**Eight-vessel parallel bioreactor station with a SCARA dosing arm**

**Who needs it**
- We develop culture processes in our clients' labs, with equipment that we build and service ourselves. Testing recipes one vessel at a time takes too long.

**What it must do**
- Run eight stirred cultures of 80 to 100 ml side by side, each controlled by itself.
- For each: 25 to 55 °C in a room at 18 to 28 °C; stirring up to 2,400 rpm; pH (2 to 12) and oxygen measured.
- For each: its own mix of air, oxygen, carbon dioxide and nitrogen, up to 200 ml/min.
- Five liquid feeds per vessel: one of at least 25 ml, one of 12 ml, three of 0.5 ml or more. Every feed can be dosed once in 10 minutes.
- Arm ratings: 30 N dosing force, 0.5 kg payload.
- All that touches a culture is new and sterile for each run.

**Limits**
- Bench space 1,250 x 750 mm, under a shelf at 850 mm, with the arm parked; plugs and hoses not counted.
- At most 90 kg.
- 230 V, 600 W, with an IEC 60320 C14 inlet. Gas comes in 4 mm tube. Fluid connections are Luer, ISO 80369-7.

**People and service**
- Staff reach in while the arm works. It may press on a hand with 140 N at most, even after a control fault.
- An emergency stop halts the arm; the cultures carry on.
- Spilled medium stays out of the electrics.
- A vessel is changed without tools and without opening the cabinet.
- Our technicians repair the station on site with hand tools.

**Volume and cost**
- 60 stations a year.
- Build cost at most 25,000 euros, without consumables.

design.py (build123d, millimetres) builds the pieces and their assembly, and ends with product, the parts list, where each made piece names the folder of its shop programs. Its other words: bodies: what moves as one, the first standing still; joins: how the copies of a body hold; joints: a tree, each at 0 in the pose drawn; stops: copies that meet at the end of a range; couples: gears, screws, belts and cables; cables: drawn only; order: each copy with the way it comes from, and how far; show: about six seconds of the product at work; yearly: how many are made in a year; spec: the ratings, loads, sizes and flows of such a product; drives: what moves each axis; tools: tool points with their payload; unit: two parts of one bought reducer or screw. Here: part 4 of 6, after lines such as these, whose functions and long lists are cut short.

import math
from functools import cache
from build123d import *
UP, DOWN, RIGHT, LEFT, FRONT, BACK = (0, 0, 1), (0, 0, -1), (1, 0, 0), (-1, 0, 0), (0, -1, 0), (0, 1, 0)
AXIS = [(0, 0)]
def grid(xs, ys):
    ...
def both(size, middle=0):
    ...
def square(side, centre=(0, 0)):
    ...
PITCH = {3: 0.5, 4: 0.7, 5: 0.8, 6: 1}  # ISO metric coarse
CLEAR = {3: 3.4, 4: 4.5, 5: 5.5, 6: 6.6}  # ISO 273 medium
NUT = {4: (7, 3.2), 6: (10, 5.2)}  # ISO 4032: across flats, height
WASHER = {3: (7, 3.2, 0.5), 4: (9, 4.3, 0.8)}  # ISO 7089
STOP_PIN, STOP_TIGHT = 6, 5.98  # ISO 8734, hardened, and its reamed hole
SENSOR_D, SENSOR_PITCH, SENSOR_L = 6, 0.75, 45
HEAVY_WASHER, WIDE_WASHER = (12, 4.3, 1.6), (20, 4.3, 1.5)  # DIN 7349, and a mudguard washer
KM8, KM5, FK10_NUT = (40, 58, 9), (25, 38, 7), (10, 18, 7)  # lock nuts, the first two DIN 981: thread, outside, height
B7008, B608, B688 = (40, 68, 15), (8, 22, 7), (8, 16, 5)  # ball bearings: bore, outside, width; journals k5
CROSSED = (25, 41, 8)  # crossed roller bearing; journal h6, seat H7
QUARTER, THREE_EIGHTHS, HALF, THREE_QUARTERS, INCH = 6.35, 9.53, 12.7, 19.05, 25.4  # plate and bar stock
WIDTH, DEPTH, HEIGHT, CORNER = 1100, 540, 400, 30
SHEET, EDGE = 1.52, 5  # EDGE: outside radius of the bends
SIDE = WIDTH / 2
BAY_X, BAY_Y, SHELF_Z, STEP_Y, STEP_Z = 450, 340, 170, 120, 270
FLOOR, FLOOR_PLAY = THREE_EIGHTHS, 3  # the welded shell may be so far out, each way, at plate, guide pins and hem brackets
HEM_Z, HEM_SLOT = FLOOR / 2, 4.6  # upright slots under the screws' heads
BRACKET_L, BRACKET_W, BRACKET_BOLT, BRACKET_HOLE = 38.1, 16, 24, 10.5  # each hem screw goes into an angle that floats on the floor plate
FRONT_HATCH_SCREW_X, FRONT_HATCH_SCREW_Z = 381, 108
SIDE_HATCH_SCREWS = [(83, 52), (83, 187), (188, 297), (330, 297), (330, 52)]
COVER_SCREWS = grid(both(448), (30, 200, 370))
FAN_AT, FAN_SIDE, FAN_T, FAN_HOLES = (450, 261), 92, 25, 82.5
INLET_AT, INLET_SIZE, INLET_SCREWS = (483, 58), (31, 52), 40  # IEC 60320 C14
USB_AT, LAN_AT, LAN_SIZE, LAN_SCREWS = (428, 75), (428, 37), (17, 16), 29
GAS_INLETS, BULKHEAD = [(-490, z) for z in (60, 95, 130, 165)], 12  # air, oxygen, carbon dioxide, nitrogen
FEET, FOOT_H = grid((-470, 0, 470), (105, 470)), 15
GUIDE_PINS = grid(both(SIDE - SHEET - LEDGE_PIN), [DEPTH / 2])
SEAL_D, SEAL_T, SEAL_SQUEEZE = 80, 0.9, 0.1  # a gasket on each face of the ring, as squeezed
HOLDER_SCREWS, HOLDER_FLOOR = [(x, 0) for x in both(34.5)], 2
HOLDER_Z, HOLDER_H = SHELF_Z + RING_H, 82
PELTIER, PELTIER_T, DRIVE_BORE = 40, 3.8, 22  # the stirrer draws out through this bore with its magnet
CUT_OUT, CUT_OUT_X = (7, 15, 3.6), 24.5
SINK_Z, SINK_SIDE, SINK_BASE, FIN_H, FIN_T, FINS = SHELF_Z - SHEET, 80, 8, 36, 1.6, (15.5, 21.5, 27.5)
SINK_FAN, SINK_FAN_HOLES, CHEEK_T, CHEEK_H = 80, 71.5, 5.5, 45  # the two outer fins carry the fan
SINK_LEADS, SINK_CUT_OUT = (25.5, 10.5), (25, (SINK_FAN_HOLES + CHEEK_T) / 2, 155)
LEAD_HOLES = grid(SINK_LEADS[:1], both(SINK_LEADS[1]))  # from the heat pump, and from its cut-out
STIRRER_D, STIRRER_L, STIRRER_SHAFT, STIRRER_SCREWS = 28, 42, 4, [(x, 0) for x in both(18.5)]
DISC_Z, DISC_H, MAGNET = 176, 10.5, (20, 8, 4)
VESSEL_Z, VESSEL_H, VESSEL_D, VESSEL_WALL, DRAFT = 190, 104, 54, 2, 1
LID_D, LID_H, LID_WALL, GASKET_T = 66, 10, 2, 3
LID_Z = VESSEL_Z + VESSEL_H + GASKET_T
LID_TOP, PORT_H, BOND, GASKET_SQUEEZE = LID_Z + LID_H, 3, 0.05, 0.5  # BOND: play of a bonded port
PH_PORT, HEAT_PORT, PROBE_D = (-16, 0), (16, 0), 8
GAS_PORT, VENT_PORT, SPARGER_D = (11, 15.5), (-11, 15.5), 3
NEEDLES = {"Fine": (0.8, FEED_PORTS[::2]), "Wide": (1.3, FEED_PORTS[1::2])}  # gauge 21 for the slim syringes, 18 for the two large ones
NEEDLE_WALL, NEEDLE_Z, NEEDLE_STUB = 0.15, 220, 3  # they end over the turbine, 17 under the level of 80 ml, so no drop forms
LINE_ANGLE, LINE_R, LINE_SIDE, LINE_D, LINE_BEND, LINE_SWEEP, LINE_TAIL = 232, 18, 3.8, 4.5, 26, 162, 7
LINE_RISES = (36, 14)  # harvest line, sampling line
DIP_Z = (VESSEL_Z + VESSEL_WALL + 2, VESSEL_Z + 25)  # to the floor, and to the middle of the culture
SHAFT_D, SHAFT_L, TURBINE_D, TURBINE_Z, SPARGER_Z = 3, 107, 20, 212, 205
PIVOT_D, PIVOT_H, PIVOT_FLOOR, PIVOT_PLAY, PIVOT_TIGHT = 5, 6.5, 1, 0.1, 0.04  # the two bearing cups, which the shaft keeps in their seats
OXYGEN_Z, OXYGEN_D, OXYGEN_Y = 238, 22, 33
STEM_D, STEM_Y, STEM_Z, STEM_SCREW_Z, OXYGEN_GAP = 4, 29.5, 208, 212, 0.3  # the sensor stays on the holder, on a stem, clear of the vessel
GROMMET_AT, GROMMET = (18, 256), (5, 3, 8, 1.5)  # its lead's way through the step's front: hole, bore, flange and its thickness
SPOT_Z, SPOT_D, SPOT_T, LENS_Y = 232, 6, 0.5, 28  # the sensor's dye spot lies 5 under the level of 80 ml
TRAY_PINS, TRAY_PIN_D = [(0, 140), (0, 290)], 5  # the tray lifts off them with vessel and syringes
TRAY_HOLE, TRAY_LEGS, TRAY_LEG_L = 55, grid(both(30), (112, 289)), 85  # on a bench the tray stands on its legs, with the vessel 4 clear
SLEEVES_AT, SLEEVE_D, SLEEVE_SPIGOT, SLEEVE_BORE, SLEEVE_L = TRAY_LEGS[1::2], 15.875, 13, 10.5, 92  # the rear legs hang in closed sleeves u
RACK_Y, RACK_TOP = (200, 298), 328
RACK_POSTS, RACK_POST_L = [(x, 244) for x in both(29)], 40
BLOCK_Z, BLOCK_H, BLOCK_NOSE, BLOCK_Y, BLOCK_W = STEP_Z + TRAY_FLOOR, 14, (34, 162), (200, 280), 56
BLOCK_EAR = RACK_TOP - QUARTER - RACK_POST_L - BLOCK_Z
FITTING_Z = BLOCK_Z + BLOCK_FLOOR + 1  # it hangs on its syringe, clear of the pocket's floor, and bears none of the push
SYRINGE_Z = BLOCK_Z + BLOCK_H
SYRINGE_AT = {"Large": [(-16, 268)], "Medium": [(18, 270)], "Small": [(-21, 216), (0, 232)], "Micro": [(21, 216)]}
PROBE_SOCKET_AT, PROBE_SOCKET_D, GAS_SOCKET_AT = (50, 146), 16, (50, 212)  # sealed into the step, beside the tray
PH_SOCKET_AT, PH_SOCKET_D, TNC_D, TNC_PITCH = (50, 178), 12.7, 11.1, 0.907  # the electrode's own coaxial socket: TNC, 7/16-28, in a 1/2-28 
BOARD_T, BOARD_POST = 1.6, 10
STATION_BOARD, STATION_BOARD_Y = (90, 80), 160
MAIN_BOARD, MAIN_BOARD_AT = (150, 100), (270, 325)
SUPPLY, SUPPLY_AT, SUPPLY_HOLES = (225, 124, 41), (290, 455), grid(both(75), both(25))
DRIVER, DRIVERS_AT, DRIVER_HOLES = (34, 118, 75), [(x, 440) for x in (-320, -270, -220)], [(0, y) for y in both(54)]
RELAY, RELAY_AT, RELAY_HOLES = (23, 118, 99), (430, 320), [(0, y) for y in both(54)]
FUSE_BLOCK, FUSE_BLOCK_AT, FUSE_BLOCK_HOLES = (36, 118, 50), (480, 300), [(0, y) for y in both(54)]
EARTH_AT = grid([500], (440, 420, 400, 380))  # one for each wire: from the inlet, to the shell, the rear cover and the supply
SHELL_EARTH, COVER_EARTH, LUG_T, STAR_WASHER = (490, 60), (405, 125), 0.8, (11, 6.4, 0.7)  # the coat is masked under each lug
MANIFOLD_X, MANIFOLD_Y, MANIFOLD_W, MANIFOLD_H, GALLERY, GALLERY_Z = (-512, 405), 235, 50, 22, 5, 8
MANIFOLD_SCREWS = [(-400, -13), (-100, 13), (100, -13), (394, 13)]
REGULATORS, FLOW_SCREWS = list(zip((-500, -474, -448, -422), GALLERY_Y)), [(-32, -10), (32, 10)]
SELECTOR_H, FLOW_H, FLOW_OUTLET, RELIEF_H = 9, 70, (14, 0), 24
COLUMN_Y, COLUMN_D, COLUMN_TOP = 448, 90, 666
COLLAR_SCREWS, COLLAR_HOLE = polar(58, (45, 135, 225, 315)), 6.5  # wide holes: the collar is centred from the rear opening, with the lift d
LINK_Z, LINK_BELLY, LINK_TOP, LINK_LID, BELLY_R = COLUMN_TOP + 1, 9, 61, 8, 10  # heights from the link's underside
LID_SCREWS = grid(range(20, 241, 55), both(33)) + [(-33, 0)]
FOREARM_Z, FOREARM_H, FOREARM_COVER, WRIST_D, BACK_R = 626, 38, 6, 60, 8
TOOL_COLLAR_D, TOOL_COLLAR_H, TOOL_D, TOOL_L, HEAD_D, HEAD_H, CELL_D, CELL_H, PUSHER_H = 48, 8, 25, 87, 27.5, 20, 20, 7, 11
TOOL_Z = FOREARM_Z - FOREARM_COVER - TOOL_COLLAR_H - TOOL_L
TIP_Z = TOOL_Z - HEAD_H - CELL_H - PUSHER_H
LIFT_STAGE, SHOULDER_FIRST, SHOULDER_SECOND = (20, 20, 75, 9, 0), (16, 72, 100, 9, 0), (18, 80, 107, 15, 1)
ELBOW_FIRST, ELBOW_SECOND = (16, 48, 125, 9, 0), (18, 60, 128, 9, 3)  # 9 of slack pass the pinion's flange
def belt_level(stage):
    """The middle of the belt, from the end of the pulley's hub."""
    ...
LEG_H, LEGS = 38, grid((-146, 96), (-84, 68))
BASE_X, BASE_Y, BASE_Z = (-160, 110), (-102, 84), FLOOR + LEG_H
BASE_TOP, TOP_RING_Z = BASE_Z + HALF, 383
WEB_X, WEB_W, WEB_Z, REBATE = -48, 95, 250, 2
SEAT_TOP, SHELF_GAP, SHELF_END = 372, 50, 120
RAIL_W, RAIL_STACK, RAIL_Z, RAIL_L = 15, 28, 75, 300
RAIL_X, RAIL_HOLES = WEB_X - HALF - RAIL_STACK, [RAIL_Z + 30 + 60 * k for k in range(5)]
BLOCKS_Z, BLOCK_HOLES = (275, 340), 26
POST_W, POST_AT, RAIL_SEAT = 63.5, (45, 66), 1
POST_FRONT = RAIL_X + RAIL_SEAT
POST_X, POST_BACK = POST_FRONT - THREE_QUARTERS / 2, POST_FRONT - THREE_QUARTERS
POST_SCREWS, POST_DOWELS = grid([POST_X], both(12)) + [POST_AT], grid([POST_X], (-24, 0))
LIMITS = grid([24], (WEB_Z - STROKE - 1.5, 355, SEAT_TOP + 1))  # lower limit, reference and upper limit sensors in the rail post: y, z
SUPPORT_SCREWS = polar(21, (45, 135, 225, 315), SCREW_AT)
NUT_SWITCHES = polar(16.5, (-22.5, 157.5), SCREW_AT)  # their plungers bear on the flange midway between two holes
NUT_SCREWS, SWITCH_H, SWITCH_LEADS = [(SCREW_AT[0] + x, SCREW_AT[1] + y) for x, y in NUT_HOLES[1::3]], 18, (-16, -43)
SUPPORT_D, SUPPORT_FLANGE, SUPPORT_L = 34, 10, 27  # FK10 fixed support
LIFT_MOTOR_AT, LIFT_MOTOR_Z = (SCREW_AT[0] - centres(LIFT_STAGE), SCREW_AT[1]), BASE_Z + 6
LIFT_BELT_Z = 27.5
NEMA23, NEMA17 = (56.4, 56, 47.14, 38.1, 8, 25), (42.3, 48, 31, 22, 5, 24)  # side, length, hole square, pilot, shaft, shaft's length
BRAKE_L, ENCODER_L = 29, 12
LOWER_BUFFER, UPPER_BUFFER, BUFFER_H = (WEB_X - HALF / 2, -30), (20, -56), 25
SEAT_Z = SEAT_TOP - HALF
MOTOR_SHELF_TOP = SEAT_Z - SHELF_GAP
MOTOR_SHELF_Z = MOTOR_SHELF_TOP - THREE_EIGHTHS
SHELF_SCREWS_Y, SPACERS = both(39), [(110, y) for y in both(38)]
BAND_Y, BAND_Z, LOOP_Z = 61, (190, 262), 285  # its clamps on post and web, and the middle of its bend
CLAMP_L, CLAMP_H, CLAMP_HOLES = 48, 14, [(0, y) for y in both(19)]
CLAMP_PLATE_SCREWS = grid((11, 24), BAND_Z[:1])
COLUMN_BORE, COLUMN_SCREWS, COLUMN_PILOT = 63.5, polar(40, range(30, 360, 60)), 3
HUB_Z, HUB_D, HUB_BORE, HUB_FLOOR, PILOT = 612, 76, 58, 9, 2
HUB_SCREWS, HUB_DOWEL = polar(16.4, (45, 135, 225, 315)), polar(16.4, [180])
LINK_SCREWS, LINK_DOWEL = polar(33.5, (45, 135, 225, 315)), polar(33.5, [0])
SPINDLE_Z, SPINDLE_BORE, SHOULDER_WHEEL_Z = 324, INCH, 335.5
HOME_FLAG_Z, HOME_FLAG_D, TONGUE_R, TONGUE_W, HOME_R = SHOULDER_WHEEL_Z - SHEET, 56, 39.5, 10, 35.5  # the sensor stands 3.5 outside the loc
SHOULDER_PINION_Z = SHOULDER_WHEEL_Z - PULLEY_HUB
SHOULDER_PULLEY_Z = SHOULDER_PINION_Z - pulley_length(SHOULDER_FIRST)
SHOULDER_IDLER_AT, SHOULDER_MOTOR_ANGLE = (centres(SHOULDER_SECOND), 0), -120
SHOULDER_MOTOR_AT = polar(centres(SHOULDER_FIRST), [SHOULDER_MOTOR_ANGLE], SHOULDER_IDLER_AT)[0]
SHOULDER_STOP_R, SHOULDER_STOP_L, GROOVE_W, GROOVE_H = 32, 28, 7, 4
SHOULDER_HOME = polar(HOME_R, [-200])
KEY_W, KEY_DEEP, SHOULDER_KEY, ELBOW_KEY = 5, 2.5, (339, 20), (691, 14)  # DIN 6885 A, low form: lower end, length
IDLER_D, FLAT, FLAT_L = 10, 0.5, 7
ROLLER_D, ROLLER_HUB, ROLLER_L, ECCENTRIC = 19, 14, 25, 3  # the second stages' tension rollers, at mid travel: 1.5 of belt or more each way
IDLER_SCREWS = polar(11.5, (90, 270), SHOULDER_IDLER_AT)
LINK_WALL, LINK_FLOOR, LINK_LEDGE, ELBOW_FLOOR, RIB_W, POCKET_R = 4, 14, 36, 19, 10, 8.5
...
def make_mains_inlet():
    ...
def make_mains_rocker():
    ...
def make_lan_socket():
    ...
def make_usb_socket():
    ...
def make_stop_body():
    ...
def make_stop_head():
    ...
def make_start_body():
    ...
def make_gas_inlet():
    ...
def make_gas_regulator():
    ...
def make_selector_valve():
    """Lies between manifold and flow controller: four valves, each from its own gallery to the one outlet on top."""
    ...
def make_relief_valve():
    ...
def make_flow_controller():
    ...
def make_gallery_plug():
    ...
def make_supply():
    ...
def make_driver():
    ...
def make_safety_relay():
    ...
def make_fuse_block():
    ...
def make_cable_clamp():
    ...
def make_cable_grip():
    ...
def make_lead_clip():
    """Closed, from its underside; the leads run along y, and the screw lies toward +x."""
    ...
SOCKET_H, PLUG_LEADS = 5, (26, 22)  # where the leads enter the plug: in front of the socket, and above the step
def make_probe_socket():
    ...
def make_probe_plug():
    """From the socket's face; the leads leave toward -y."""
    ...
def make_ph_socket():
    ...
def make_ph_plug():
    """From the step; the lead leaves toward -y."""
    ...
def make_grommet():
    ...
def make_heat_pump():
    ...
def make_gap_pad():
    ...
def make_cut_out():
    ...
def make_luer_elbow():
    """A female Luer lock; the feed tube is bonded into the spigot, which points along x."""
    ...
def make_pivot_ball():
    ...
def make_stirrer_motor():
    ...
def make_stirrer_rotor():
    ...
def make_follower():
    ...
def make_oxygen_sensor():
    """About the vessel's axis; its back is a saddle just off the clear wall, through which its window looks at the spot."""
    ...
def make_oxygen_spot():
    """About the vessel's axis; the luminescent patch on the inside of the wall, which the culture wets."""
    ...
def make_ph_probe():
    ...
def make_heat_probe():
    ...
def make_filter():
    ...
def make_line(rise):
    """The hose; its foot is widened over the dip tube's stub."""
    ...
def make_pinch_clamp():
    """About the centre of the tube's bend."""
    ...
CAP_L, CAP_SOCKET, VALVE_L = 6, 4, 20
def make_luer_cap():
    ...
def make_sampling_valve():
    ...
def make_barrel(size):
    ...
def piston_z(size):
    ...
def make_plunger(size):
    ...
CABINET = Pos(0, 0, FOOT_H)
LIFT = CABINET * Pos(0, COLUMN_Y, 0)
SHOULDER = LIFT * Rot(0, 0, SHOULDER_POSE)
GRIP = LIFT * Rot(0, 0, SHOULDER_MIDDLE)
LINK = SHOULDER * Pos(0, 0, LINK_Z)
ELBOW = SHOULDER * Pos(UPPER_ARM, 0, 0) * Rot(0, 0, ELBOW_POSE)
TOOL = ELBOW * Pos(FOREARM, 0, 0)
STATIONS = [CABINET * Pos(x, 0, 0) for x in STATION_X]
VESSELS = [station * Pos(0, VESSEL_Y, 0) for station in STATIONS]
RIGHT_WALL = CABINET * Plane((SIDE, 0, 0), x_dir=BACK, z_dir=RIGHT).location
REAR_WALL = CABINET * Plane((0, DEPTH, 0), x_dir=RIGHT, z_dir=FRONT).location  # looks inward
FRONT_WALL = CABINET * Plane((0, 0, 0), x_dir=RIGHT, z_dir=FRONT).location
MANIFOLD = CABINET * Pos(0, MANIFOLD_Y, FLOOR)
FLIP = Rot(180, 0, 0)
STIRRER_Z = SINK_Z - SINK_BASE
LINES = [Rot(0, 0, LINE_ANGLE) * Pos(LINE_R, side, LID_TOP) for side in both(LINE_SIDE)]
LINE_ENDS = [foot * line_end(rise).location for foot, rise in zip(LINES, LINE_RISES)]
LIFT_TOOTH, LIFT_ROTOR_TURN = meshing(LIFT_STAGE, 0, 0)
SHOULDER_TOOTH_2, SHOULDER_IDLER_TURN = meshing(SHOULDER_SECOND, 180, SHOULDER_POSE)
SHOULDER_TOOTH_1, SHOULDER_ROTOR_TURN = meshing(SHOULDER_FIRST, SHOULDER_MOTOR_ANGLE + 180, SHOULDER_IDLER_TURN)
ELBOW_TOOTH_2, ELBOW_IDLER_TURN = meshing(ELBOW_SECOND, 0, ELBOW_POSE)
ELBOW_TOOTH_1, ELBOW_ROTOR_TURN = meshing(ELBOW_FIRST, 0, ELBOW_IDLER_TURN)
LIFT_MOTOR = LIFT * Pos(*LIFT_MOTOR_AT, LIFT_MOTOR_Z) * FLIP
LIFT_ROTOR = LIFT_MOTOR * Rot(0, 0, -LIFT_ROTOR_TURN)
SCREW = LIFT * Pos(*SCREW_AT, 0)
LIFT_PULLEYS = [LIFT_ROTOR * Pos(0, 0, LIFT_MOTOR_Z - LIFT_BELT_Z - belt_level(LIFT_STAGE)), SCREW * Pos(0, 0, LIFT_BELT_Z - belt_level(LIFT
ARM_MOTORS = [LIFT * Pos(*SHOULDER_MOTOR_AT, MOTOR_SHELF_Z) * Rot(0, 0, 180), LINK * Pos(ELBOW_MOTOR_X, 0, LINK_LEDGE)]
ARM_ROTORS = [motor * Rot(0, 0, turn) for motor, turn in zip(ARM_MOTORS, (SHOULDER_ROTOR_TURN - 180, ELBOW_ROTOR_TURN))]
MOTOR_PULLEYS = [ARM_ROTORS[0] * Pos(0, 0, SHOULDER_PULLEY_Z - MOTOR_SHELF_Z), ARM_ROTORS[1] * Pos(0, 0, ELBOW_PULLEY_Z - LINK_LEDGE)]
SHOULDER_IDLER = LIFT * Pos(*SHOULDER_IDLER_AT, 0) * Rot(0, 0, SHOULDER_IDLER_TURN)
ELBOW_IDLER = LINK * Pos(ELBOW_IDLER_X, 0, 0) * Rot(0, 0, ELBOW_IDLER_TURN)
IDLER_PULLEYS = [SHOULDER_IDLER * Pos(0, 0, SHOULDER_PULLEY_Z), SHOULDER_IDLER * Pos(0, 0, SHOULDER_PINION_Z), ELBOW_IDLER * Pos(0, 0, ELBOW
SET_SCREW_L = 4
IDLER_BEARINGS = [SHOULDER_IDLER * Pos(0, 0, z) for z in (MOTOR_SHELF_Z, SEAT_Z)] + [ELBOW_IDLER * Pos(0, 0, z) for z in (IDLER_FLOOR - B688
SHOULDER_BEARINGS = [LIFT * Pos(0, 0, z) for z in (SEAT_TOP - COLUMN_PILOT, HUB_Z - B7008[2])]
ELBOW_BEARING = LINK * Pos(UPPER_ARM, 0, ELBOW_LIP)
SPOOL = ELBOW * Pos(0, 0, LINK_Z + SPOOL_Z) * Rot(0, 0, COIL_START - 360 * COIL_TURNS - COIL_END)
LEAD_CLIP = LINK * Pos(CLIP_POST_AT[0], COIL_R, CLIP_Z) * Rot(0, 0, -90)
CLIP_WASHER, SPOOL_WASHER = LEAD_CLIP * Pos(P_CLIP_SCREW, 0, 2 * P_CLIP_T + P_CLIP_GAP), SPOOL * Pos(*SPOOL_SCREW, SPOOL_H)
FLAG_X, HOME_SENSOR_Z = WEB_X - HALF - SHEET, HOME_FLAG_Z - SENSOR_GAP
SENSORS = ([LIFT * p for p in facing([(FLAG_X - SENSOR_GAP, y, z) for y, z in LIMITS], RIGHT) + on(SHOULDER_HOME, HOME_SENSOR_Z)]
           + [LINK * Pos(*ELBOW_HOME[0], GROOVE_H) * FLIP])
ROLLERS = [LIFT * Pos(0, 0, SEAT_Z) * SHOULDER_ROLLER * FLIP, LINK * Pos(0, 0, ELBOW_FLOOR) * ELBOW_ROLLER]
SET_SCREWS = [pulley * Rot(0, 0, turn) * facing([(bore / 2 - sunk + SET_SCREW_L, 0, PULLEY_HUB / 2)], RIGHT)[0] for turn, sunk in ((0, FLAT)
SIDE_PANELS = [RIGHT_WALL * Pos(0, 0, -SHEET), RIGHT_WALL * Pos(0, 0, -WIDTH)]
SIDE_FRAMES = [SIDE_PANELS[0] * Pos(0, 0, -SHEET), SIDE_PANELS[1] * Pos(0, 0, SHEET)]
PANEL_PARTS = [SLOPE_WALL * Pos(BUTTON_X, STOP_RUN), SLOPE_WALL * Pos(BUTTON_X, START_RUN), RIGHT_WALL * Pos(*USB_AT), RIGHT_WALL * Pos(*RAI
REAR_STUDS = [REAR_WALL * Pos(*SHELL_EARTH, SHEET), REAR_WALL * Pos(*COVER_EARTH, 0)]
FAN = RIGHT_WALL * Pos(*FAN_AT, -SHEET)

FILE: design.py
SINK_FANS = [vessel * Pos(0, 0, STIRRER_Z - CHEEK_H) for vessel in VESSELS]
FLOOR_STUDS = [CABINET * Pos(x, y, FLOOR + STAR_WASHER[2]) for x, y in EARTH_AT]
BAND_CLAMPS = [LIFT * Plane((x, BAND_Y, z), x_dir=DOWN, z_dir=RIGHT).location for x, z in zip((POST_BACK, WEB_X), BAND_Z)]
LIFT_ENCODER = LIFT_MOTOR * Pos(0, 0, -NEMA23[1] - BRAKE_L) * Rot(0, 0, 90)
ARM_ENCODERS = [motor * Pos(0, 0, -NEMA17[1]) * Rot(0, 0, 90) for motor in ARM_MOTORS]
LUER_ELBOWS = [Pos(x, y, FITTING_Z) * Rot(0, 0, math.degrees(math.atan2(to_y - y, to_x - x))) for *_, (to_x, to_y), (x, y) in feed_corners()]
CONTROLLER_Z = MANIFOLD_H + SELECTOR_H
HEM_PLACES = [CABINET * hem for hem in HEMS]
PH_PLUG = Pos(*PH_SOCKET_AT, STEP_Z) * Rot(0, 0, -45)  # its lead passes the temperature probe's plug


def within(frames, places):
    """Each of the places in each of the frames."""
    return [frame * place for frame in (frames if isinstance(frames, list) else [frames]) for place in places]


def raised(frames, z):
    return within(frames, [Pos(0, 0, z)])


def at(places, piece):
    return [place * piece for place in places]


def belt_place(frame, centre, heading, stage, hub_z):
    return frame * Pos(*centre, hub_z + belt_level(stage) - stage[3] / 2) * Rot(0, 0, heading)


def upright(x, z):
    """A plate that stands across the lift, with its lower face on x."""
    return LIFT * Plane((x, 0, z), x_dir=BACK, z_dir=RIGHT).location


def syringe_places(size, z, turn=0):
    return within(STATIONS, [Pos(x, y, z) * Rot(0, 0, turn) for x, y in SYRINGE_AT[size]])


if __name__ == "__main__":
    upper_hatch_screws = grid(both(FRONT_HATCH_SCREW_X), [FRONT_HATCH_SCREW_Z])
    assembly = Compound(children=[
        CABINET * make_floor(),  # Floor plate-1
        *at(within(CABINET, on(FEET, 0)), make_foot()),  # Foot
        *at(within(CABINET, on(FEET, -4.2, DOWN)), make_cap_screw(5, 12)),  # Foot screw
        *at(within(CABINET, on(GUIDE_PINS, FLOOR)), make_guide_pin()),  # Guide pin
        *at(within(HEM_PLACES, [Pos(0, 0, FLOOR + QUARTER) * Rot(0, 180, 0)]), make_hem_bracket()),  # Hem bracket
        *at(within(HEM_PLACES, on([(0, BRACKET_BOLT)], 0, DOWN)), make_ring(*WIDE_WASHER)),  # Bracket washer
        *at(within(HEM_PLACES, on([(0, BRACKET_BOLT)], -WIDE_WASHER[2], DOWN)), make_cap_screw(4, 20)),  # Bracket bolt
        CABINET * make_wall(),  # Wall-1
        CABINET * make_deck(),  # Deck-1
        CABINET * make_bay(),  # Bay-1
        CABINET * make_right_cheek(),  # Right cheek-1
        CABINET * make_left_cheek(),  # Left cheek-1
        FRONT_WALL * Pos(0, 0, -2 * SHEET) * make_front_frame(),  # Front frame-1
        *at(SIDE_FRAMES, make_side_frame()),  # Side frame
        *at([CABINET * Pos(0, DEPTH / 2, FLOOR) * Rot(0, 0, turn) * Pos(SHEET - SIDE, 0, 0) for turn in (0, 180)], make_ledge()),  # Ledge
        *at(within(FRONT_WALL, on(upper_hatch_screws, -2 * SHEET, DOWN)) + within(SIDE_FRAMES[0], on(SIDE_HATCH_SCREWS, 0, DOWN))
            + within(SIDE_FRAMES[1], on(SIDE_HATCH_SCREWS, SHEET)) + within(REAR_WALL, on(COVER_SCREWS, SHEET)), make_clinch_nut()),  # Clinch nut
        FRONT_WALL * Pos(0, 0, -SHEET) * make_front_hatch(),  # Front hatch-1
        *at(SIDE_PANELS, make_side_hatch()),  # Side hatch
        REAR_WALL * Pos(0, 0, -SHEET) * make_rear_cover(),  # Rear cover-1
        *at(within(FRONT_WALL, on(upper_hatch_screws, 0)) + within(SIDE_PANELS[0], on(SIDE_HATCH_SCREWS, SHEET)) + within(SIDE_PANELS[1], on(SIDE_HATCH_SCREWS, 0, DOWN))
            + within(REAR_WALL, on(COVER_SCREWS, -SHEET, DOWN)), make_button_screw(3, 6)),  # Hatch screw
        *at(within(HEM_PLACES, facing([(0, -SHEET, HEM_Z)], FRONT)), make_button_screw(3, 8)),  # Hem screw
        FAN * make_fan(FAN_SIDE, FAN_HOLES),  # Fan-1
        FAN * make_fan_rotor(FAN_SIDE),  # Fan rotor-1
        *at(within(FAN, on(square(FAN_HOLES), SHEET)), make_button_screw(4, 35)),  # Fan screw
        *at(within(FAN, on(square(FAN_HOLES), -FAN_T, DOWN)), make_nyloc(4)),  # Fan nut
        RIGHT_WALL * Pos(*INLET_AT) * make_mains_inlet(),  # Mains inlet-1
        RIGHT_WALL * Pos(*INLET_AT) * make_mains_rocker(),  # Mains rocker-1
        RIGHT_WALL * Pos(*LAN_AT) * make_lan_socket(),  # Ethernet socket-1
        *at(within(RIGHT_WALL, on(INLET_HOLES, 0)), make_button_screw(3, 6)),  # Socket screw
        PANEL_PARTS[0] * make_stop_body(),  # Stop button-1
        PANEL_PARTS[0] * make_stop_head(),  # Stop button head-1
        PANEL_PARTS[1] * make_start_body(),  # Start button-1
        PANEL_PARTS[1] * Pos(0, 0, 2.5) * make_ring(17.6, 0, 3),  # Start button cap-1
        PANEL_PARTS[2] * make_usb_socket(),  # USB socket-1
        PANEL_PARTS[3] * make_start_body(),  # Raise button-1
        PANEL_PARTS[3] * Pos(0, 0, 2.5) * make_ring(17.6, 0, 3),  # Raise button cap-1
        *at(within(PANEL_PARTS, on(AXIS, -SHEET, DOWN)), make_nut(22, 26, 4)),  # Panel nut
        *at(within(REAR_WALL, on(GAS_INLETS, 0, DOWN)), make_gas_inlet()),  # Gas inlet
        *at(within(REAR_WALL, on(GAS_INLETS, SHEET)), make_nut(BULKHEAD, 14, 4)),  # Gas inlet nut
        *at(raised(FLOOR_STUDS, -STAR_WASHER[2]), make_ring(*STAR_WASHER)),  # Earth washer
        *at(within(FLOOR_STUDS + REAR_STUDS, [Rot(0, 0, 180)]), make_ring_terminal()),  # Earth lug
        *at(raised(FLOOR_STUDS, LUG_T) + within(REAR_STUDS, on(AXIS, -SHEET, DOWN)), make_cap_screw(6, 10)),  # Earth screw
        *at(raised(REAR_STUDS, LUG_T), make_nyloc(6)),  # Earth nut
        CABINET * Pos(*SUPPLY_AT, FLOOR) * make_supply_plate(),  # Supply plate-1
        CABINET * Pos(*SUPPLY_AT, FLOOR + SHEET) * make_supply(),  # Power supply-1
        *at(within(CABINET, on(shifted(SUPPLY_HOLES, SUPPLY_AT), FLOOR, DOWN)), make_button_screw(4, 6)),  # Supply screw
        *at(within(CABINET, on(PLATE_FIXINGS, FLOOR + SHEET)), make_cap_screw(4, 10)),  # Supply plate screw
        *at(within(CABINET, on(DRIVERS_AT, FLOOR)), make_driver()),  # Axis driver
        CABINET * Pos(*RELAY_AT, FLOOR) * make_safety_relay(),  # Safety relay-1
        CABINET * Pos(*FUSE_BLOCK_AT, FLOOR) * make_fuse_block(),  # Fuse block-1
        *at(within(CABINET, on(UNIT_SCREWS, FLOOR + 3)), make_cap_screw(4, 10)),  # Unit screw
        *at(within(CABINET, on(BOARD_POSTS, FLOOR)), make_board_post()),  # Board post
        *at(within(STATIONS, [Pos(0, STATION_BOARD_Y, FLOOR + BOARD_POST)]), make_station_board()),  # Station board
        CABINET * Pos(*MAIN_BOARD_AT, FLOOR + BOARD_POST) * make_main_board(),  # Main board-1
        *at(within(CABINET, on(BOARD_POSTS, FLOOR + BOARD_POST + BOARD_T)), make_button_screw(3, 6)),  # Board screw
        MANIFOLD * make_gas_manifold(),  # Gas manifold-1
        *at(within(MANIFOLD, on(MANIFOLD_SCREWS, MANIFOLD_H)), make_cap_screw(4, 30)),  # Manifold screw
        *at(within(MANIFOLD, gallery_ends()), make_gallery_plug()),  # Gallery plug
        *at(within(MANIFOLD, on(REGULATORS, MANIFOLD_H)), make_gas_regulator()),  # Gas regulator
        *at(within(MANIFOLD, on(at_stations(AXIS), MANIFOLD_H)), make_selector_valve()),  # Selector valve
        *at(within(MANIFOLD, on(at_stations(AXIS), CONTROLLER_Z)), make_flow_controller()),  # Flow controller
        *at(within(MANIFOLD, on(at_stations(FLOW_SCREWS), CONTROLLER_Z + 5)), make_cap_screw(3, 20)),  # Flow controller screw
        *at(within(MANIFOLD, on(at_stations([FLOW_OUTLET]), CONTROLLER_Z + FLOW_H)), make_relief_valve()),  # Relief valve

        *at(within(LIFT, on(LEGS, FLOOR)), make_leg()),  # Leg
        *at(within(LIFT, on(LEGS, BASE_TOP)), make_cap_screw(6, 60)),  # Leg bolt
        LIFT * Pos(0, 0, BASE_Z) * make_lift_base(),  # Lift base-1
        LIFT * Pos(POST_X, 0, BASE_TOP) * make_rail_post(),  # Rail post-1
        upright(POST_BACK - QUARTER, BAND_Z[0]) * make_clamp_plate(),  # Clamp plate-1
        *at(within(LIFT, facing([(POST_BACK - QUARTER, y, z) for y, z in CLAMP_PLATE_SCREWS], LEFT)), make_cap_screw(4, 14)),  # Clamp plate screw
        *at(BAND_CLAMPS, make_cable_clamp()),  # Cable clamp
        *at(within(BAND_CLAMPS, on(CLAMP_HOLES, CLAMP_H)), make_cap_screw(4, 20)),  # Clamp screw
        LIFT * Pos(*POST_AT, BASE_TOP) * make_round_post(),  # Round post-1

        *at(within(LIFT, on(POST_SCREWS, BASE_Z, DOWN)), make_cap_screw(6, 25)),  # Post bolt
        LIFT * Pos(0, 0, TOP_RING_Z) * make_top_ring(),  # Top ring-1
        *at(within(LIFT, on(POST_SCREWS, TOP_RING_Z + HALF - 6.5)), make_cap_screw(6, 16)),  # Top ring bolt
        LIFT * Pos(RAIL_X, 0, RAIL_Z) * make_rail(),  # Rail-1
        *at(within(LIFT, facing([(RAIL_X + RAIL_W - 5.3, 0, z) for z in RAIL_HOLES], RIGHT)), make_cap_screw(4, 20)),  # Rail screw
        *at([LIFT * Pos(RAIL_X, 0, z) for z in BLOCKS_Z], make_rail_block()),  # Rail block
        LIFT * Pos(*LOWER_BUFFER, BASE_TOP) * make_buffer(20, BUFFER_H, 6, 18),  # Lower buffer-1
        LIFT * Pos(*UPPER_BUFFER, TOP_RING_Z) * FLIP * make_buffer(10, 8, 4, 10),  # Upper buffer-1
        *at(SENSORS, make_sensor()),  # Sensor
        *at(within(LIFT, facing([(POST_FRONT, y, z) for y, z in LIMITS], RIGHT) + on(SHOULDER_HOME, MOTOR_SHELF_Z, DOWN)), make_nut(SENSOR_D, 10, 2.5)),  # Sensor nut
        SCREW * Pos(0, 0, BASE_TOP) * make_screw_support(),  # Screw support-1
        SCREW * Pos(0, 0, BASE_TOP) * make_support_sleeve(),  # Support sleeve-1
        *at(within(LIFT, on(SUPPORT_SCREWS, SCREW_Z)), make_cap_screw(4, 20)),  # Support screw
        SCREW * Pos(0, 0, SCREW_Z) * make_ball_screw(),  # Ball screw-1
        SCREW * Pos(0, 0, SCREW_Z - SUPPORT_L - FK10_NUT[2]) * make_lock_nut(*FK10_NUT),  # Screw lock nut-1
        SCREW * Pos(0, 0, TOP_RING_Z) * make_inner_ring(B608),  # Screw bearing inner-1
        SCREW * Pos(0, 0, TOP_RING_Z) * make_outer_ring(B608),  # Screw bearing outer-1
        LIFT_MOTOR * make_lift_motor(),  # Lift motor-1
        LIFT_ROTOR * make_rotor(NEMA23, BRAKE_L + 6),  # Lift rotor-1
        LIFT_MOTOR * Pos(0, 0, -NEMA23[1]) * make_lift_brake(),  # Lift brake-1
        LIFT_ENCODER * make_encoder(NEMA23),  # Lift encoder-1
        *at(within(LIFT_MOTOR, on(square(NEMA23[2]), -5, DOWN)), make_cap_screw(4, 10)),  # Lift motor screw
        *at(LIFT_PULLEYS, make_pulley(LIFT_STAGE, 0, NEMA23[4])),  # Lift pulley
        LIFT * Pos(*LIFT_MOTOR_AT, LIFT_BELT_Z - LIFT_STAGE[3] / 2) * make_belt(LIFT_STAGE, LIFT_TOOTH),  # Lift belt-1
        *at(SET_SCREWS, make_set_screw(SET_SCREW_L)),  # Set screw
        upright(WEB_X - HALF, WEB_Z) * make_carriage_web(),  # Carriage web-1
        upright(FLAG_X, WEB_Z) * make_sensor_flag(),  # Sensor flag-1
        *at(within(LIFT, facing([(WEB_X - HALF + 8, *p) for z in BLOCKS_Z for p in square(BLOCK_HOLES, (0, z))], RIGHT)), make_cap_screw(4, 12)),  # Block screw
        LIFT * Pos(0, 0, MOTOR_SHELF_Z) * make_motor_shelf(),  # Motor shelf-1
        LIFT * Pos(0, 0, SEAT_Z) * make_column_seat(),  # Column seat-1
        *at(within(LIFT, facing([(FLAG_X if y > 0 else WEB_X - HALF, y, z) for y, z in SHELF_SCREWS], LEFT)), make_cap_screw(5, 20)),  # Shelf screw
        *at(within(LIFT, on(SPACERS, MOTOR_SHELF_TOP)), make_ring(10, 5.3, SHELF_GAP)),  # Shelf spacer
        *at(within(LIFT, on(SPACERS, MOTOR_SHELF_Z, DOWN)), make_cap_screw(5, 70)),  # Spacer bolt
        GRIP * Pos(0, 0, MOTOR_SHELF_Z) * make_cable_grip(),  # Cable grip-1
        SCREW * Pos(0, 0, MOTOR_SHELF_Z) * FLIP * make_ball_nut(),  # Ball nut-1
        *at(within(LIFT, on(NUT_SCREWS, MOTOR_SHELF_Z, DOWN)), make_guide_screw()),  # Guide screw
        *at(within(LIFT, on(NUT_SWITCHES, MOTOR_SHELF_TOP)), make_nut_switch()),  # Nut switch
        LIFT * Pos(0, 0, SEAT_TOP) * make_column(),  # Column-1
        *at(within(LIFT, on(COLUMN_SCREWS, SEAT_Z, DOWN)), make_cap_screw(4, 20)),  # Column screw
        LIFT * Pos(0, 0, HEIGHT) * make_collar(),  # Collar-1
        LIFT * Pos(0, 0, HEIGHT) * make_wiper(),  # Wiper-1
        *at(within(LIFT, on(COLLAR_SCREWS, HEIGHT - SHEET, DOWN)), make_ring(*HEAVY_WASHER)),  # Collar washer
        *at(within(LIFT, on(COLLAR_SCREWS, HEIGHT - SHEET - HEAVY_WASHER[2], DOWN)), make_button_screw(4, 10)),  # Collar screw

        *at(SHOULDER_BEARINGS, make_outer_ring(B7008)),  # Shoulder bearing outer
        *at(SHOULDER_BEARINGS, make_inner_ring(B7008)),  # Shoulder bearing inner
        SHOULDER * Pos(0, 0, SPINDLE_Z) * make_shoulder_shaft(),  # Shoulder shaft-1
        SHOULDER * Pos(B7008[0] / 2 - KEY_DEEP, 0, SHOULDER_KEY[0]) * make_key(SHOULDER_KEY[1]),  # Shoulder key-1
        SHOULDER * Pos(0, 0, SHOULDER_WHEEL_Z) * make_shoulder_wheel(),  # Shoulder wheel-1
        SHOULDER * Pos(SHOULDER_STOP_R, 0, HOME_FLAG_Z + 0.3) * make_dowel(SHOULDER_STOP_L, STOP_PIN),  # Shoulder stop pin-1
        SHOULDER * Pos(0, 0, HOME_FLAG_Z) * make_home_flag(),  # Home flag-1
        SHOULDER * Pos(0, 0, HOME_FLAG_Z - KM8[2]) * make_lock_nut(*KM8),  # Shoulder lock nut-1
        SHOULDER * Pos(0, 0, HUB_Z) * make_shoulder_hub(),  # Shoulder hub-1
        *at(within(SHOULDER, on(HUB_SCREWS, HUB_Z + HUB_FLOOR)), make_cap_screw(4, 14)),  # Hub screw
        *at(within(SHOULDER, on(HUB_DOWEL, HUB_Z + PILOT - 7)) + within(LINK, on(LINK_DOWEL, PILOT - 7) + on(PLATE_DOWELS, LINK_LEDGE - 7))
            + within(ELBOW, on(ELBOW_DOWEL, COLUMN_TOP - 12)) + within(LIFT, on(POST_DOWELS, BASE_TOP - 5) + on(POST_DOWELS, TOP_RING_Z - 7)), make_dowel(12)),  # Dowel
        ELBOW * Pos(ELBOW_STOP_R, 0, COLUMN_TOP - 8) * make_dowel(12, STOP_PIN),  # Elbow stop pin-1
        *at(ARM_MOTORS, make_arm_motor()),  # Arm motor
        *at(ARM_ROTORS, make_rotor(NEMA17, 6)),  # Arm rotor
        *at(ARM_ENCODERS, make_encoder(NEMA17)),  # Arm encoder
        *at(within(ARM_MOTORS[0], on(square(NEMA17[2]), THREE_EIGHTHS)) + within(ARM_MOTORS[1], on(square(NEMA17[2]), QUARTER)), make_ring(*WASHER[3])),  # Motor washer
        *at(within(ARM_MOTORS[0], on(square(NEMA17[2]), THREE_EIGHTHS + WASHER[3][2])), make_cap_screw(3, 14)),  # Shoulder motor screw
        *at(within(ARM_MOTORS[1], on(square(NEMA17[2]), QUARTER + WASHER[3][2])), make_cap_screw(3, 10)),  # Elbow motor screw
        *at(MOTOR_PULLEYS, make_pulley(ELBOW_FIRST, 0, NEMA17[4])),  # Motor pulley
        *at(IDLER_BEARINGS, make_outer_ring(B688)),  # Idler bearing outer
        *at(IDLER_BEARINGS, make_inner_ring(B688)),  # Idler bearing inner
        SHOULDER_IDLER * Pos(0, 0, IDLER_Z) * make_shoulder_idler_shaft(),  # Shoulder idler shaft-1
        *at(within(LIFT, on(IDLER_SCREWS, MOTOR_SHELF_Z, DOWN)), make_ring(*WASHER[4])),  # Idler washer
        *at(within(LIFT, on(IDLER_SCREWS, MOTOR_SHELF_Z - WASHER[4][2], DOWN)), make_button_screw(4, 10)),  # Idler screw
        *at(ROLLERS, make_roller_hub()),  # Roller hub
        *at(within(ROLLERS, [Pos(ECCENTRIC, 0, 4)]), make_ring(ROLLER_D, ROLLER_HUB + 0.06, ROLLER_L - 6.5)),  # Tension roller
        *at(raised(ROLLERS, ROLLER_L), make_cap_screw(4, 30)),  # Roller screw
        IDLER_PULLEYS[0] * make_pulley(SHOULDER_FIRST, 1, IDLER_D),  # Shoulder pulley-1
        IDLER_PULLEYS[1] * make_pulley(SHOULDER_SECOND, 0, IDLER_D),  # Shoulder pinion-1
        belt_place(LIFT, SHOULDER_MOTOR_AT, SHOULDER_MOTOR_ANGLE + 180, SHOULDER_FIRST, SHOULDER_PULLEY_Z) * make_belt(SHOULDER_FIRST, SHOULDER_TOOTH_1),  # Shoulder first belt-1
        belt_place(LIFT, SHOULDER_IDLER_AT, 180, SHOULDER_SECOND, SHOULDER_PINION_Z) * make_belt(SHOULDER_SECOND, SHOULDER_TOOTH_2),  # Shoulder second belt-1

        LINK * make_upper_link(),  # Upper link-1
        *at(within(LINK, on(LINK_SCREWS, LINK_FLOOR)), make_cap_screw(4, 20)),  # Link screw
        LINK * Pos(0, 0, LINK_TOP) * make_link_lid(),  # Link lid-1
        *at(within(LINK, on(LID_SCREWS, LINK_TOP + LINK_LID - 3.2)), make_cap_screw(3, 10)),  # Lid screw
        LINK * Pos(0, 0, LINK_LEDGE) * make_drive_plate(),  # Drive plate-1
        *at(within(LINK, on(PLATE_SCREWS, LINK_LEDGE + QUARTER)), make_cap_screw(4, 14)),  # Plate screw
        ELBOW_IDLER * Pos(0, 0, IDLER_FLOOR) * make_elbow_idler_shaft(),  # Elbow idler shaft-1
        IDLER_PULLEYS[2] * make_pulley(ELBOW_FIRST, 1, B688[0]),  # Elbow pulley-1
        IDLER_PULLEYS[3] * make_pulley(ELBOW_SECOND, 0, IDLER_D),  # Elbow pinion-1
        belt_place(LINK, (ELBOW_MOTOR_X, 0), 0, ELBOW_FIRST, ELBOW_PULLEY_Z) * make_belt(ELBOW_FIRST, ELBOW_TOOTH_1),  # Elbow first belt-1
        belt_place(LINK, (ELBOW_IDLER_X, 0), 0, ELBOW_SECOND, ELBOW_PINION_Z) * make_belt(ELBOW_SECOND, ELBOW_TOOTH_2),  # Elbow second belt-1
        ELBOW_BEARING * make_outer_ring(CROSSED),  # Elbow bearing outer-1
        ELBOW_BEARING * make_inner_ring(CROSSED),  # Elbow bearing inner-1
        ELBOW_BEARING * Pos(0, 0, CROSSED[2]) * make_clamp_ring(),  # Clamp ring-1
        ELBOW_BEARING * Pos(0, 0, CROSSED[2]) * make_inner_spacer(),  # Inner spacer-1
        *at(within(ELBOW_BEARING, on(RETAINERS, CROSSED[2] + CLAMP_RING_T)), make_button_screw(3, 12)),  # Retaining screw
        ELBOW * Pos(0, 0, COLUMN_TOP - ELBOW_FLANGE_T) * make_elbow_shaft(),  # Elbow shaft-1
        ELBOW * Pos(CROSSED[0] / 2 - KEY_DEEP, 0, ELBOW_KEY[0]) * make_key(ELBOW_KEY[1]),  # Elbow key-1
        ELBOW * Pos(0, 0, LINK_Z + ELBOW_FLOOR) * make_elbow_wheel(),  # Elbow wheel-1
        ELBOW * Pos(0, 0, LINK_Z + ELBOW_NUT_Z) * make_lock_nut(*KM5),  # Elbow lock nut-1
        SPOOL * make_lead_spool(),  # Lead spool-1
        SPOOL_WASHER * make_ring(*HEAVY_WASHER),  # Spool washer-1
        LINK * Pos(*CLIP_POST_AT, ELBOW_FLOOR) * make_clip_post(),  # Clip post-1
        LEAD_CLIP * make_lead_clip(),  # Lead clip-1
        CLIP_WASHER * make_ring(*WASHER[4]),  # Clip washer-1
        CLIP_WASHER * Pos(0, 0, WASHER[4][2]) * make_button_screw(4, 10),  # Clip screw-1
        SPOOL_WASHER * Pos(0, 0, HEAVY_WASHER[2]) * make_button_screw(4, 10),  # Spool screw-1
        ELBOW * Pos(0, 0, FOREARM_Z) * make_forearm(),  # Forearm-1
        *at(within(ELBOW, on(ELBOW_SCREWS, COLUMN_TOP - 2 * ELBOW_FLANGE_T, DOWN)), make_cap_screw(4, 12)),  # Forearm screw
        ELBOW * Pos(0, 0, FOREARM_Z - FOREARM_COVER) * make_forearm_cover(),  # Forearm cover-1
        *at(within(ELBOW, on(COVER_BOLTS, FOREARM_Z - FOREARM_COVER + 3.2, DOWN)), make_cap_screw(3, 8)),  # Cover screw
        TOOL * Pos(0, 0, TOOL_Z + TOOL_L) * make_tool_collar(),  # Tool collar-1
        *at(within(TOOL, on(TOOL_SCREWS, FOREARM_Z)), make_cap_screw(3, 12)),  # Tool screw
        TOOL * Pos(0, 0, TOOL_Z) * make_tool_tube(),  # Tool tube-1
        TOOL * Pos(0, 0, TOOL_Z - HEAD_H) * make_tool_head(),  # Tool head-1
        TOOL * Pos(0, 0, TIP_Z + PUSHER_H) * make_load_cell(),  # Load cell-1
        TOOL * Pos(0, 0, TOOL_Z - HEAD_H + HEAD_FLOOR) * make_nut(4, *NUT[4]),  # Load cell nut-1
        TOOL * Pos(0, 0, TIP_Z) * make_pusher(),  # Pusher-1

        *at(raised(VESSELS, SHELF_Z) + raised(VESSELS, HOLDER_Z - SEAL_T), make_holder_gasket()),  # Holder gasket
        *at(raised(VESSELS, SHELF_Z + SEAL_T), make_holder_ring()),  # Holder ring
        *at(raised(VESSELS, HOLDER_Z), make_holder()),  # Holder
        *at(raised(VESSELS, SINK_Z), make_heat_pump()),  # Heat pump
        *at(raised(VESSELS, SINK_Z + PELTIER_T), make_gap_pad()),  # Gap pad
        *at(within(VESSELS, [Pos(CUT_OUT_X, 0, HOLDER_Z - FOOT_DEEP)]), make_cut_out()),  # Thermal cut-out
        *at(raised(VESSELS, SINK_Z), make_heat_sink()),  # Heat sink
        *at(within(VESSELS, [Pos(*SINK_CUT_OUT) * Rot(90, 0, 90)]), make_cut_out()),  # Sink cut-out
        *at(SINK_FANS, make_fan(SINK_FAN, SINK_FAN_HOLES)),  # Sink fan
        *at(SINK_FANS, make_fan_rotor(SINK_FAN)),  # Sink fan rotor
        *at(within(SINK_FANS, on(square(SINK_FAN_HOLES), -FAN_T, DOWN)), make_button_screw(3, 30)),  # Sink fan screw
        *at(within(VESSELS, on(LEAD_HOLES, STIRRER_Z)) + within(TOOL, on([CELL_LEAD], TOOL_Z - HEAD_H)), make_ring(CLEAR[4] + 0.3, 3.2, SINK_BASE)),  # Lead bush
        *at(within(VESSELS, on(HOLDER_SCREWS, STIRRER_Z, DOWN)), make_cap_screw(4, 25)),  # Holder screw
        *at(raised(VESSELS, STIRRER_Z), make_stirrer_motor()),  # Stirrer motor
        *at(raised(VESSELS, STIRRER_Z), make_stirrer_rotor()),  # Stirrer rotor
        *at(within(VESSELS, on(STIRRER_SCREWS, STIRRER_Z - 3, DOWN)), make_cap_screw(3, 10)),  # Stirrer screw
        *at(raised(VESSELS, DISC_Z), make_magnet_disc()),  # Magnet disc
        *at(raised(VESSELS, DISC_Z + DISC_H - MAGNET[2]), make_ring(*MAGNET)),  # Drive magnet
        *at(raised(VESSELS, VESSEL_Z), make_vessel()),  # Vessel
        *at(raised(VESSELS, OXYGEN_Z), make_oxygen_sensor()),  # Oxygen sensor
        *at(within(VESSELS, facing([(0, -LENS_Y, SPOT_Z)], BACK)), make_ring(SPOT_D, 0, 1.5)),  # Sensor window
        *at(within(VESSELS, facing([(0, 2 - OXYGEN_Y, OXYGEN_Z)], FRONT)), make_ring(16, 0, 1.5)),  # Sensor cap
        *at(within(VESSELS, facing([(0, -STEM_Y - STEM_D / 2 - SET_SCREW_L, STEM_SCREW_Z)], FRONT)), make_set_screw(SET_SCREW_L)),  # Stem screw
        *at(within(STATIONS, facing([(GROMMET_AT[0], STEP_Y, GROMMET_AT[1])], FRONT)), make_grommet()),  # Grommet
        *at(raised(VESSELS, SPOT_Z), make_oxygen_spot()),  # Oxygen spot
        *at(within(VESSELS, on(AXIS, VESSEL_Z + VESSEL_WALL) + on(AXIS, LID_TOP - LID_WALL, DOWN)), make_pivot_cup()),  # Pivot cup
        *at(raised(VESSELS, VESSEL_Z + VESSEL_WALL + PIVOT_FLOOR), make_pivot_ball()),  # Pivot ball
        *at(raised(VESSELS, VESSEL_Z + VESSEL_WALL + PIVOT_FLOOR + SHAFT_D), make_impeller_shaft()),  # Impeller shaft
        *at(raised(VESSELS, VESSEL_Z + VESSEL_WALL + 1), make_follower()),  # Follower magnet
        *at(raised(VESSELS, TURBINE_Z), make_impeller()),  # Impeller
        *at(raised(VESSELS, VESSEL_Z + VESSEL_H), make_lid_gasket()),  # Lid gasket
        *at(raised(VESSELS, LID_Z), make_vessel_lid()),  # Vessel lid
        *at(within(VESSELS, [Pos(*GAS_PORT, SPARGER_TOP) * Rot(0, 0, 180 + math.degrees(math.atan2(*GAS_PORT[::-1])))]), make_sparger()),  # Sparger
        *at(within(VESSELS, on([PH_PORT], LID_TOP + PORT_H)), make_ph_probe()),  # pH probe
        *at(within(VESSELS, on([HEAT_PORT], LID_TOP + PORT_H)), make_heat_probe()),  # Temperature probe
        *at(within(VESSELS, on([GAS_PORT, VENT_PORT], LID_TOP + PORT_H)), make_filter()),  # Sterile filter

        *at(within(VESSELS, on(NEEDLES["Fine"][1], NEEDLE_Z)), make_fine_needle()),  # Fine needle
        *at(within(VESSELS, on(NEEDLES["Wide"][1], NEEDLE_Z)), make_wide_needle()),  # Wide needle
        *at(within(VESSELS, on(LINE_PORTS[:1], DIP_Z[0])), make_harvest_tube()),  # Harvest tube
        *at(within(VESSELS, on(LINE_PORTS[1:], DIP_Z[1])), make_sampling_tube()),  # Sampling tube
        *at(within(VESSELS, LINES[:1]), make_line(LINE_RISES[0])),  # Harvest line
        *at(within(VESSELS, LINES[1:]), make_line(LINE_RISES[1])),  # Sampling line
        *at(within(VESSELS, [foot * Pos(LINE_BEND, 0, rise) for foot, rise in zip(LINES, LINE_RISES)]), make_pinch_clamp()),  # Pinch clamp
        *at(within(VESSELS, LINE_ENDS + [LINE_ENDS[1] * Pos(0, 0, CAP_L + VALVE_L)]), make_luer_cap()),  # Luer cap
        *at(within(VESSELS, [LINE_ENDS[1] * Pos(0, 0, CAP_L)]), make_sampling_valve()),  # Sampling valve
        *at(within(STATIONS, on([PROBE_SOCKET_AT], STEP_Z)), make_probe_socket()),  # Probe socket
        *at(within(STATIONS, on([PROBE_SOCKET_AT], STEP_Z - SHEET, DOWN)), make_nut(PROBE_SOCKET_D, 19, 3)),  # Probe socket nut
        *at(within(STATIONS, on([PROBE_SOCKET_AT], STEP_Z + SOCKET_H)), make_probe_plug()),  # Probe plug
        *at(within(STATIONS, on([PH_SOCKET_AT], STEP_Z)), make_ph_socket()),  # pH socket
        *at(within(STATIONS, on([PH_SOCKET_AT], STEP_Z - SHEET, DOWN)), make_nut(PH_SOCKET_D, 16, 3)),  # pH socket nut
        *at(within(STATIONS, [PH_PLUG]), make_ph_plug()),  # pH plug
        *at(within(STATIONS, on([GAS_SOCKET_AT], STEP_Z)), make_gas_inlet()),  # Gas socket
        *at(within(STATIONS, on([GAS_SOCKET_AT], STEP_Z - SHEET, DOWN)), make_nut(BULKHEAD, 14, 4)),  # Gas socket nut
        *at(within(STATIONS, on(TRAY_PINS, STEP_Z - SHEET)), make_tray_pin()),  # Tray pin
        *at(within(STATIONS, on(SLEEVES_AT, STEP_Z)), make_leg_sleeve()),  # Leg sleeve
        *at(raised(STATIONS, STEP_Z), make_tray()),  # Tray
        *at(within(STATIONS, on(TRAY_LEGS, STEP_Z - TRAY_LEG_L)), make_standoff(TRAY_LEG_L)),  # Tray leg
        *at(within(STATIONS, on(TRAY_LEGS, BLOCK_Z)), make_button_screw(4, 12)),  # Tray leg screw
        *at(raised(STATIONS, BLOCK_Z), make_feed_block()),  # Feed block
        *at(within(STATIONS, LUER_ELBOWS), make_luer_elbow()),  # Luer elbow
        *at(within(STATIONS, on(RACK_POSTS, BLOCK_Z + BLOCK_EAR)), make_standoff(RACK_POST_L)),  # Rack post
        *at(within(STATIONS, on(RACK_POSTS, STEP_Z, DOWN)), make_sunk_screw(4, 20)),  # Tray screw
        *at(raised(STATIONS, RACK_TOP - QUARTER), make_rack()),  # Rack
        *at(within(STATIONS, on(RACK_POSTS, RACK_TOP)), make_sunk_screw(4, 12)),  # Rack screw
        *at(syringe_places("Large", SYRINGE_Z), make_barrel("Large")),  # Large barrel
        *at(syringe_places("Medium", SYRINGE_Z), make_barrel("Medium")),  # Medium barrel
        *at(syringe_places("Small", SYRINGE_Z), make_barrel("Small")),  # Small barrel
        *at(syringe_places("Micro", SYRINGE_Z), make_barrel("Micro")),  # Micro barrel
        *at(syringe_places("Large", piston_z("Large"), 45), make_plunger("Large")),  # Large plunger
        *at(syringe_places("Medium", piston_z("Medium"), 45), make_plunger("Medium")),  # Medium plunger
        *at(syringe_places("Small", piston_z("Small"), 45), make_plunger("Small")),  # Small plunger
        *at(syringe_places("Micro", piston_z("Micro"), 45), make_plunger("Micro")),  # Micro plunger
    ])


# ================================================================ the product
COUNT, PIECES = {}, {}
WHITE, STEEL, ALLOY = "#eceff3 paint", "steel DC01", "aluminium 6061-T6"


def thread(male, d, start, end, pitch=None):
    return {"male": male, "d": d, "pitch": pitch or PITCH[d], "from": list(start), "to": list(end)}


def axial(male, d, low, high, pitch=None, points=AXIS):
    return [thread(male, d, (*p, low), (*p, high), pitch) for p in points]


def made(name, count, material, finish, **more):
    COUNT[name], PIECES[name] = count, {"folder": name.lower().replace(" ", "_"), "material": material, "finish": finish, **more}


def standard(name, count, size, **more):
    COUNT[name], PIECES[name] = count, {"bought": size, **more}


def bought(name, count, what, material, finish, grams, **more):
    standard(name, count, what, material=material, finish=finish, grams=grams, **more)


for name, count in (("Wall", 1), ("Deck", 1), ("Bay", 1), ("Right cheek", 1), ("Left cheek", 1), ("Front frame", 1), ("Side frame", 2), ("Ledge", 2), ("Front hatch", 1), ("Side hatch", 2), ("Rear cover", 1)):
    made(name, count, STEEL, WHITE)
for name in ("Collar", "Column", "Upper link", "Link lid", "Forearm", "Forearm cover"):
    made(name, 1, ALLOY, WHITE)
for name, count in (("Floor plate", 1), ("Leg", 4), ("Lift base", 1), ("Rail post", 1), ("Round post", 1), ("Top ring", 1), ("Carriage web", 1), ("Motor shelf", 1),
                    ("Column seat", 1), ("Shoulder hub", 1), ("Drive plate", 1), ("Clamp plate", 1), ("Inner spacer", 1), ("Magnet disc", 8)):
    made(name, count, ALLOY, "aluminium")
made("Supply plate", 1, "galvanised steel DX51D", "zinc steel")
made("Sensor flag", 1, "galvanised steel DX51D", "zinc steel")
made("Gas manifold", 1, "aluminium 6063-T6", "aluminium")
made("Heat sink", 8, "aluminium 6063-T6", "aluminium")
made("Station board", 8, "FR4", "green plastic")
made("Main board", 1, "FR4", "green plastic")
SHOULDER_THREAD, ELBOW_THREAD = KM8[2] + 3, KM5[2] + 2
made("Shoulder shaft", 1, "steel C45", "blackened steel", threads=axial(True, KM8[0], 0, SHOULDER_THREAD, 1.5))
made("Elbow shaft", 1, "steel C45", "blackened steel", threads=axial(True, KM5[0], ELBOW_SHAFT_L - ELBOW_THREAD, ELBOW_SHAFT_L, 1.5))
made("Clamp ring", 1, "steel C45", "blackened steel")
made("Home flag", 1, STEEL, "blackened steel")
made("Hem bracket", len(HEMS), "aluminium 6063-T6", "aluminium")
made("Shoulder idler shaft", 1, "stainless steel 303", "stainless steel")
made("Elbow idler shaft", 1, "stainless steel 303", "stainless steel")
made("Tool collar", 1, ALLOY, WHITE, threads=axial(False, TOOL_THREAD, 0, TOOL_COLLAR_H + 4, 1))
made("Tool tube", 1, "stainless steel 303", "stainless steel", threads=axial(True, TOOL_THREAD, -TOOL_THREAD_L, -2, 1) + axial(True, TOOL_THREAD, TOOL_L + 2, TOOL_L + TOOL_THREAD_L, 1))
made("Tool head", 1, "stainless steel 303", "stainless steel", threads=axial(False, TOOL_THREAD, HEAD_H - TOOL_THREAD_L - 2, HEAD_H, 1))
made("Pusher", 1, ALLOY, "#55585c anodised aluminium")
made("Holder ring", 8, "acetal (POM)", "#8d8a88 plastic")
made("Holder gasket", 16, "silicone", "#8d8a88 rubber")
made("Holder", 8, ALLOY, "#757a98 anodised aluminium")
made("Vessel", 8, "PC", "clear")
made("Vessel lid", 8, "PC", "#121a38 plastic")
made("Lid gasket", 8, "silicone", "#70482e rubber")
made("Impeller", 8, "PC", "white plastic")
made("Pivot cup", 16, "HDPE", "white plastic")
made("Impeller shaft", 8, "stainless steel 316", "stainless steel")
for name, count in (("Sparger", 8), ("Fine needle", 24), ("Wide needle", 16), ("Harvest tube", 8), ("Sampling tube", 8)):
    made(name, count, "stainless steel 316", "stainless steel")
made("Leg sleeve", 16, "PVC", "grey plastic")
made("Tray", 8, ALLOY, "#858585 anodised aluminium")
made("Rack", 8, ALLOY, "#9a9a9c anodised aluminium")
made("Feed block", 8, "acetal (POM)", "black plastic")
made("Lead spool", 1, "acetal (POM)", "white plastic")
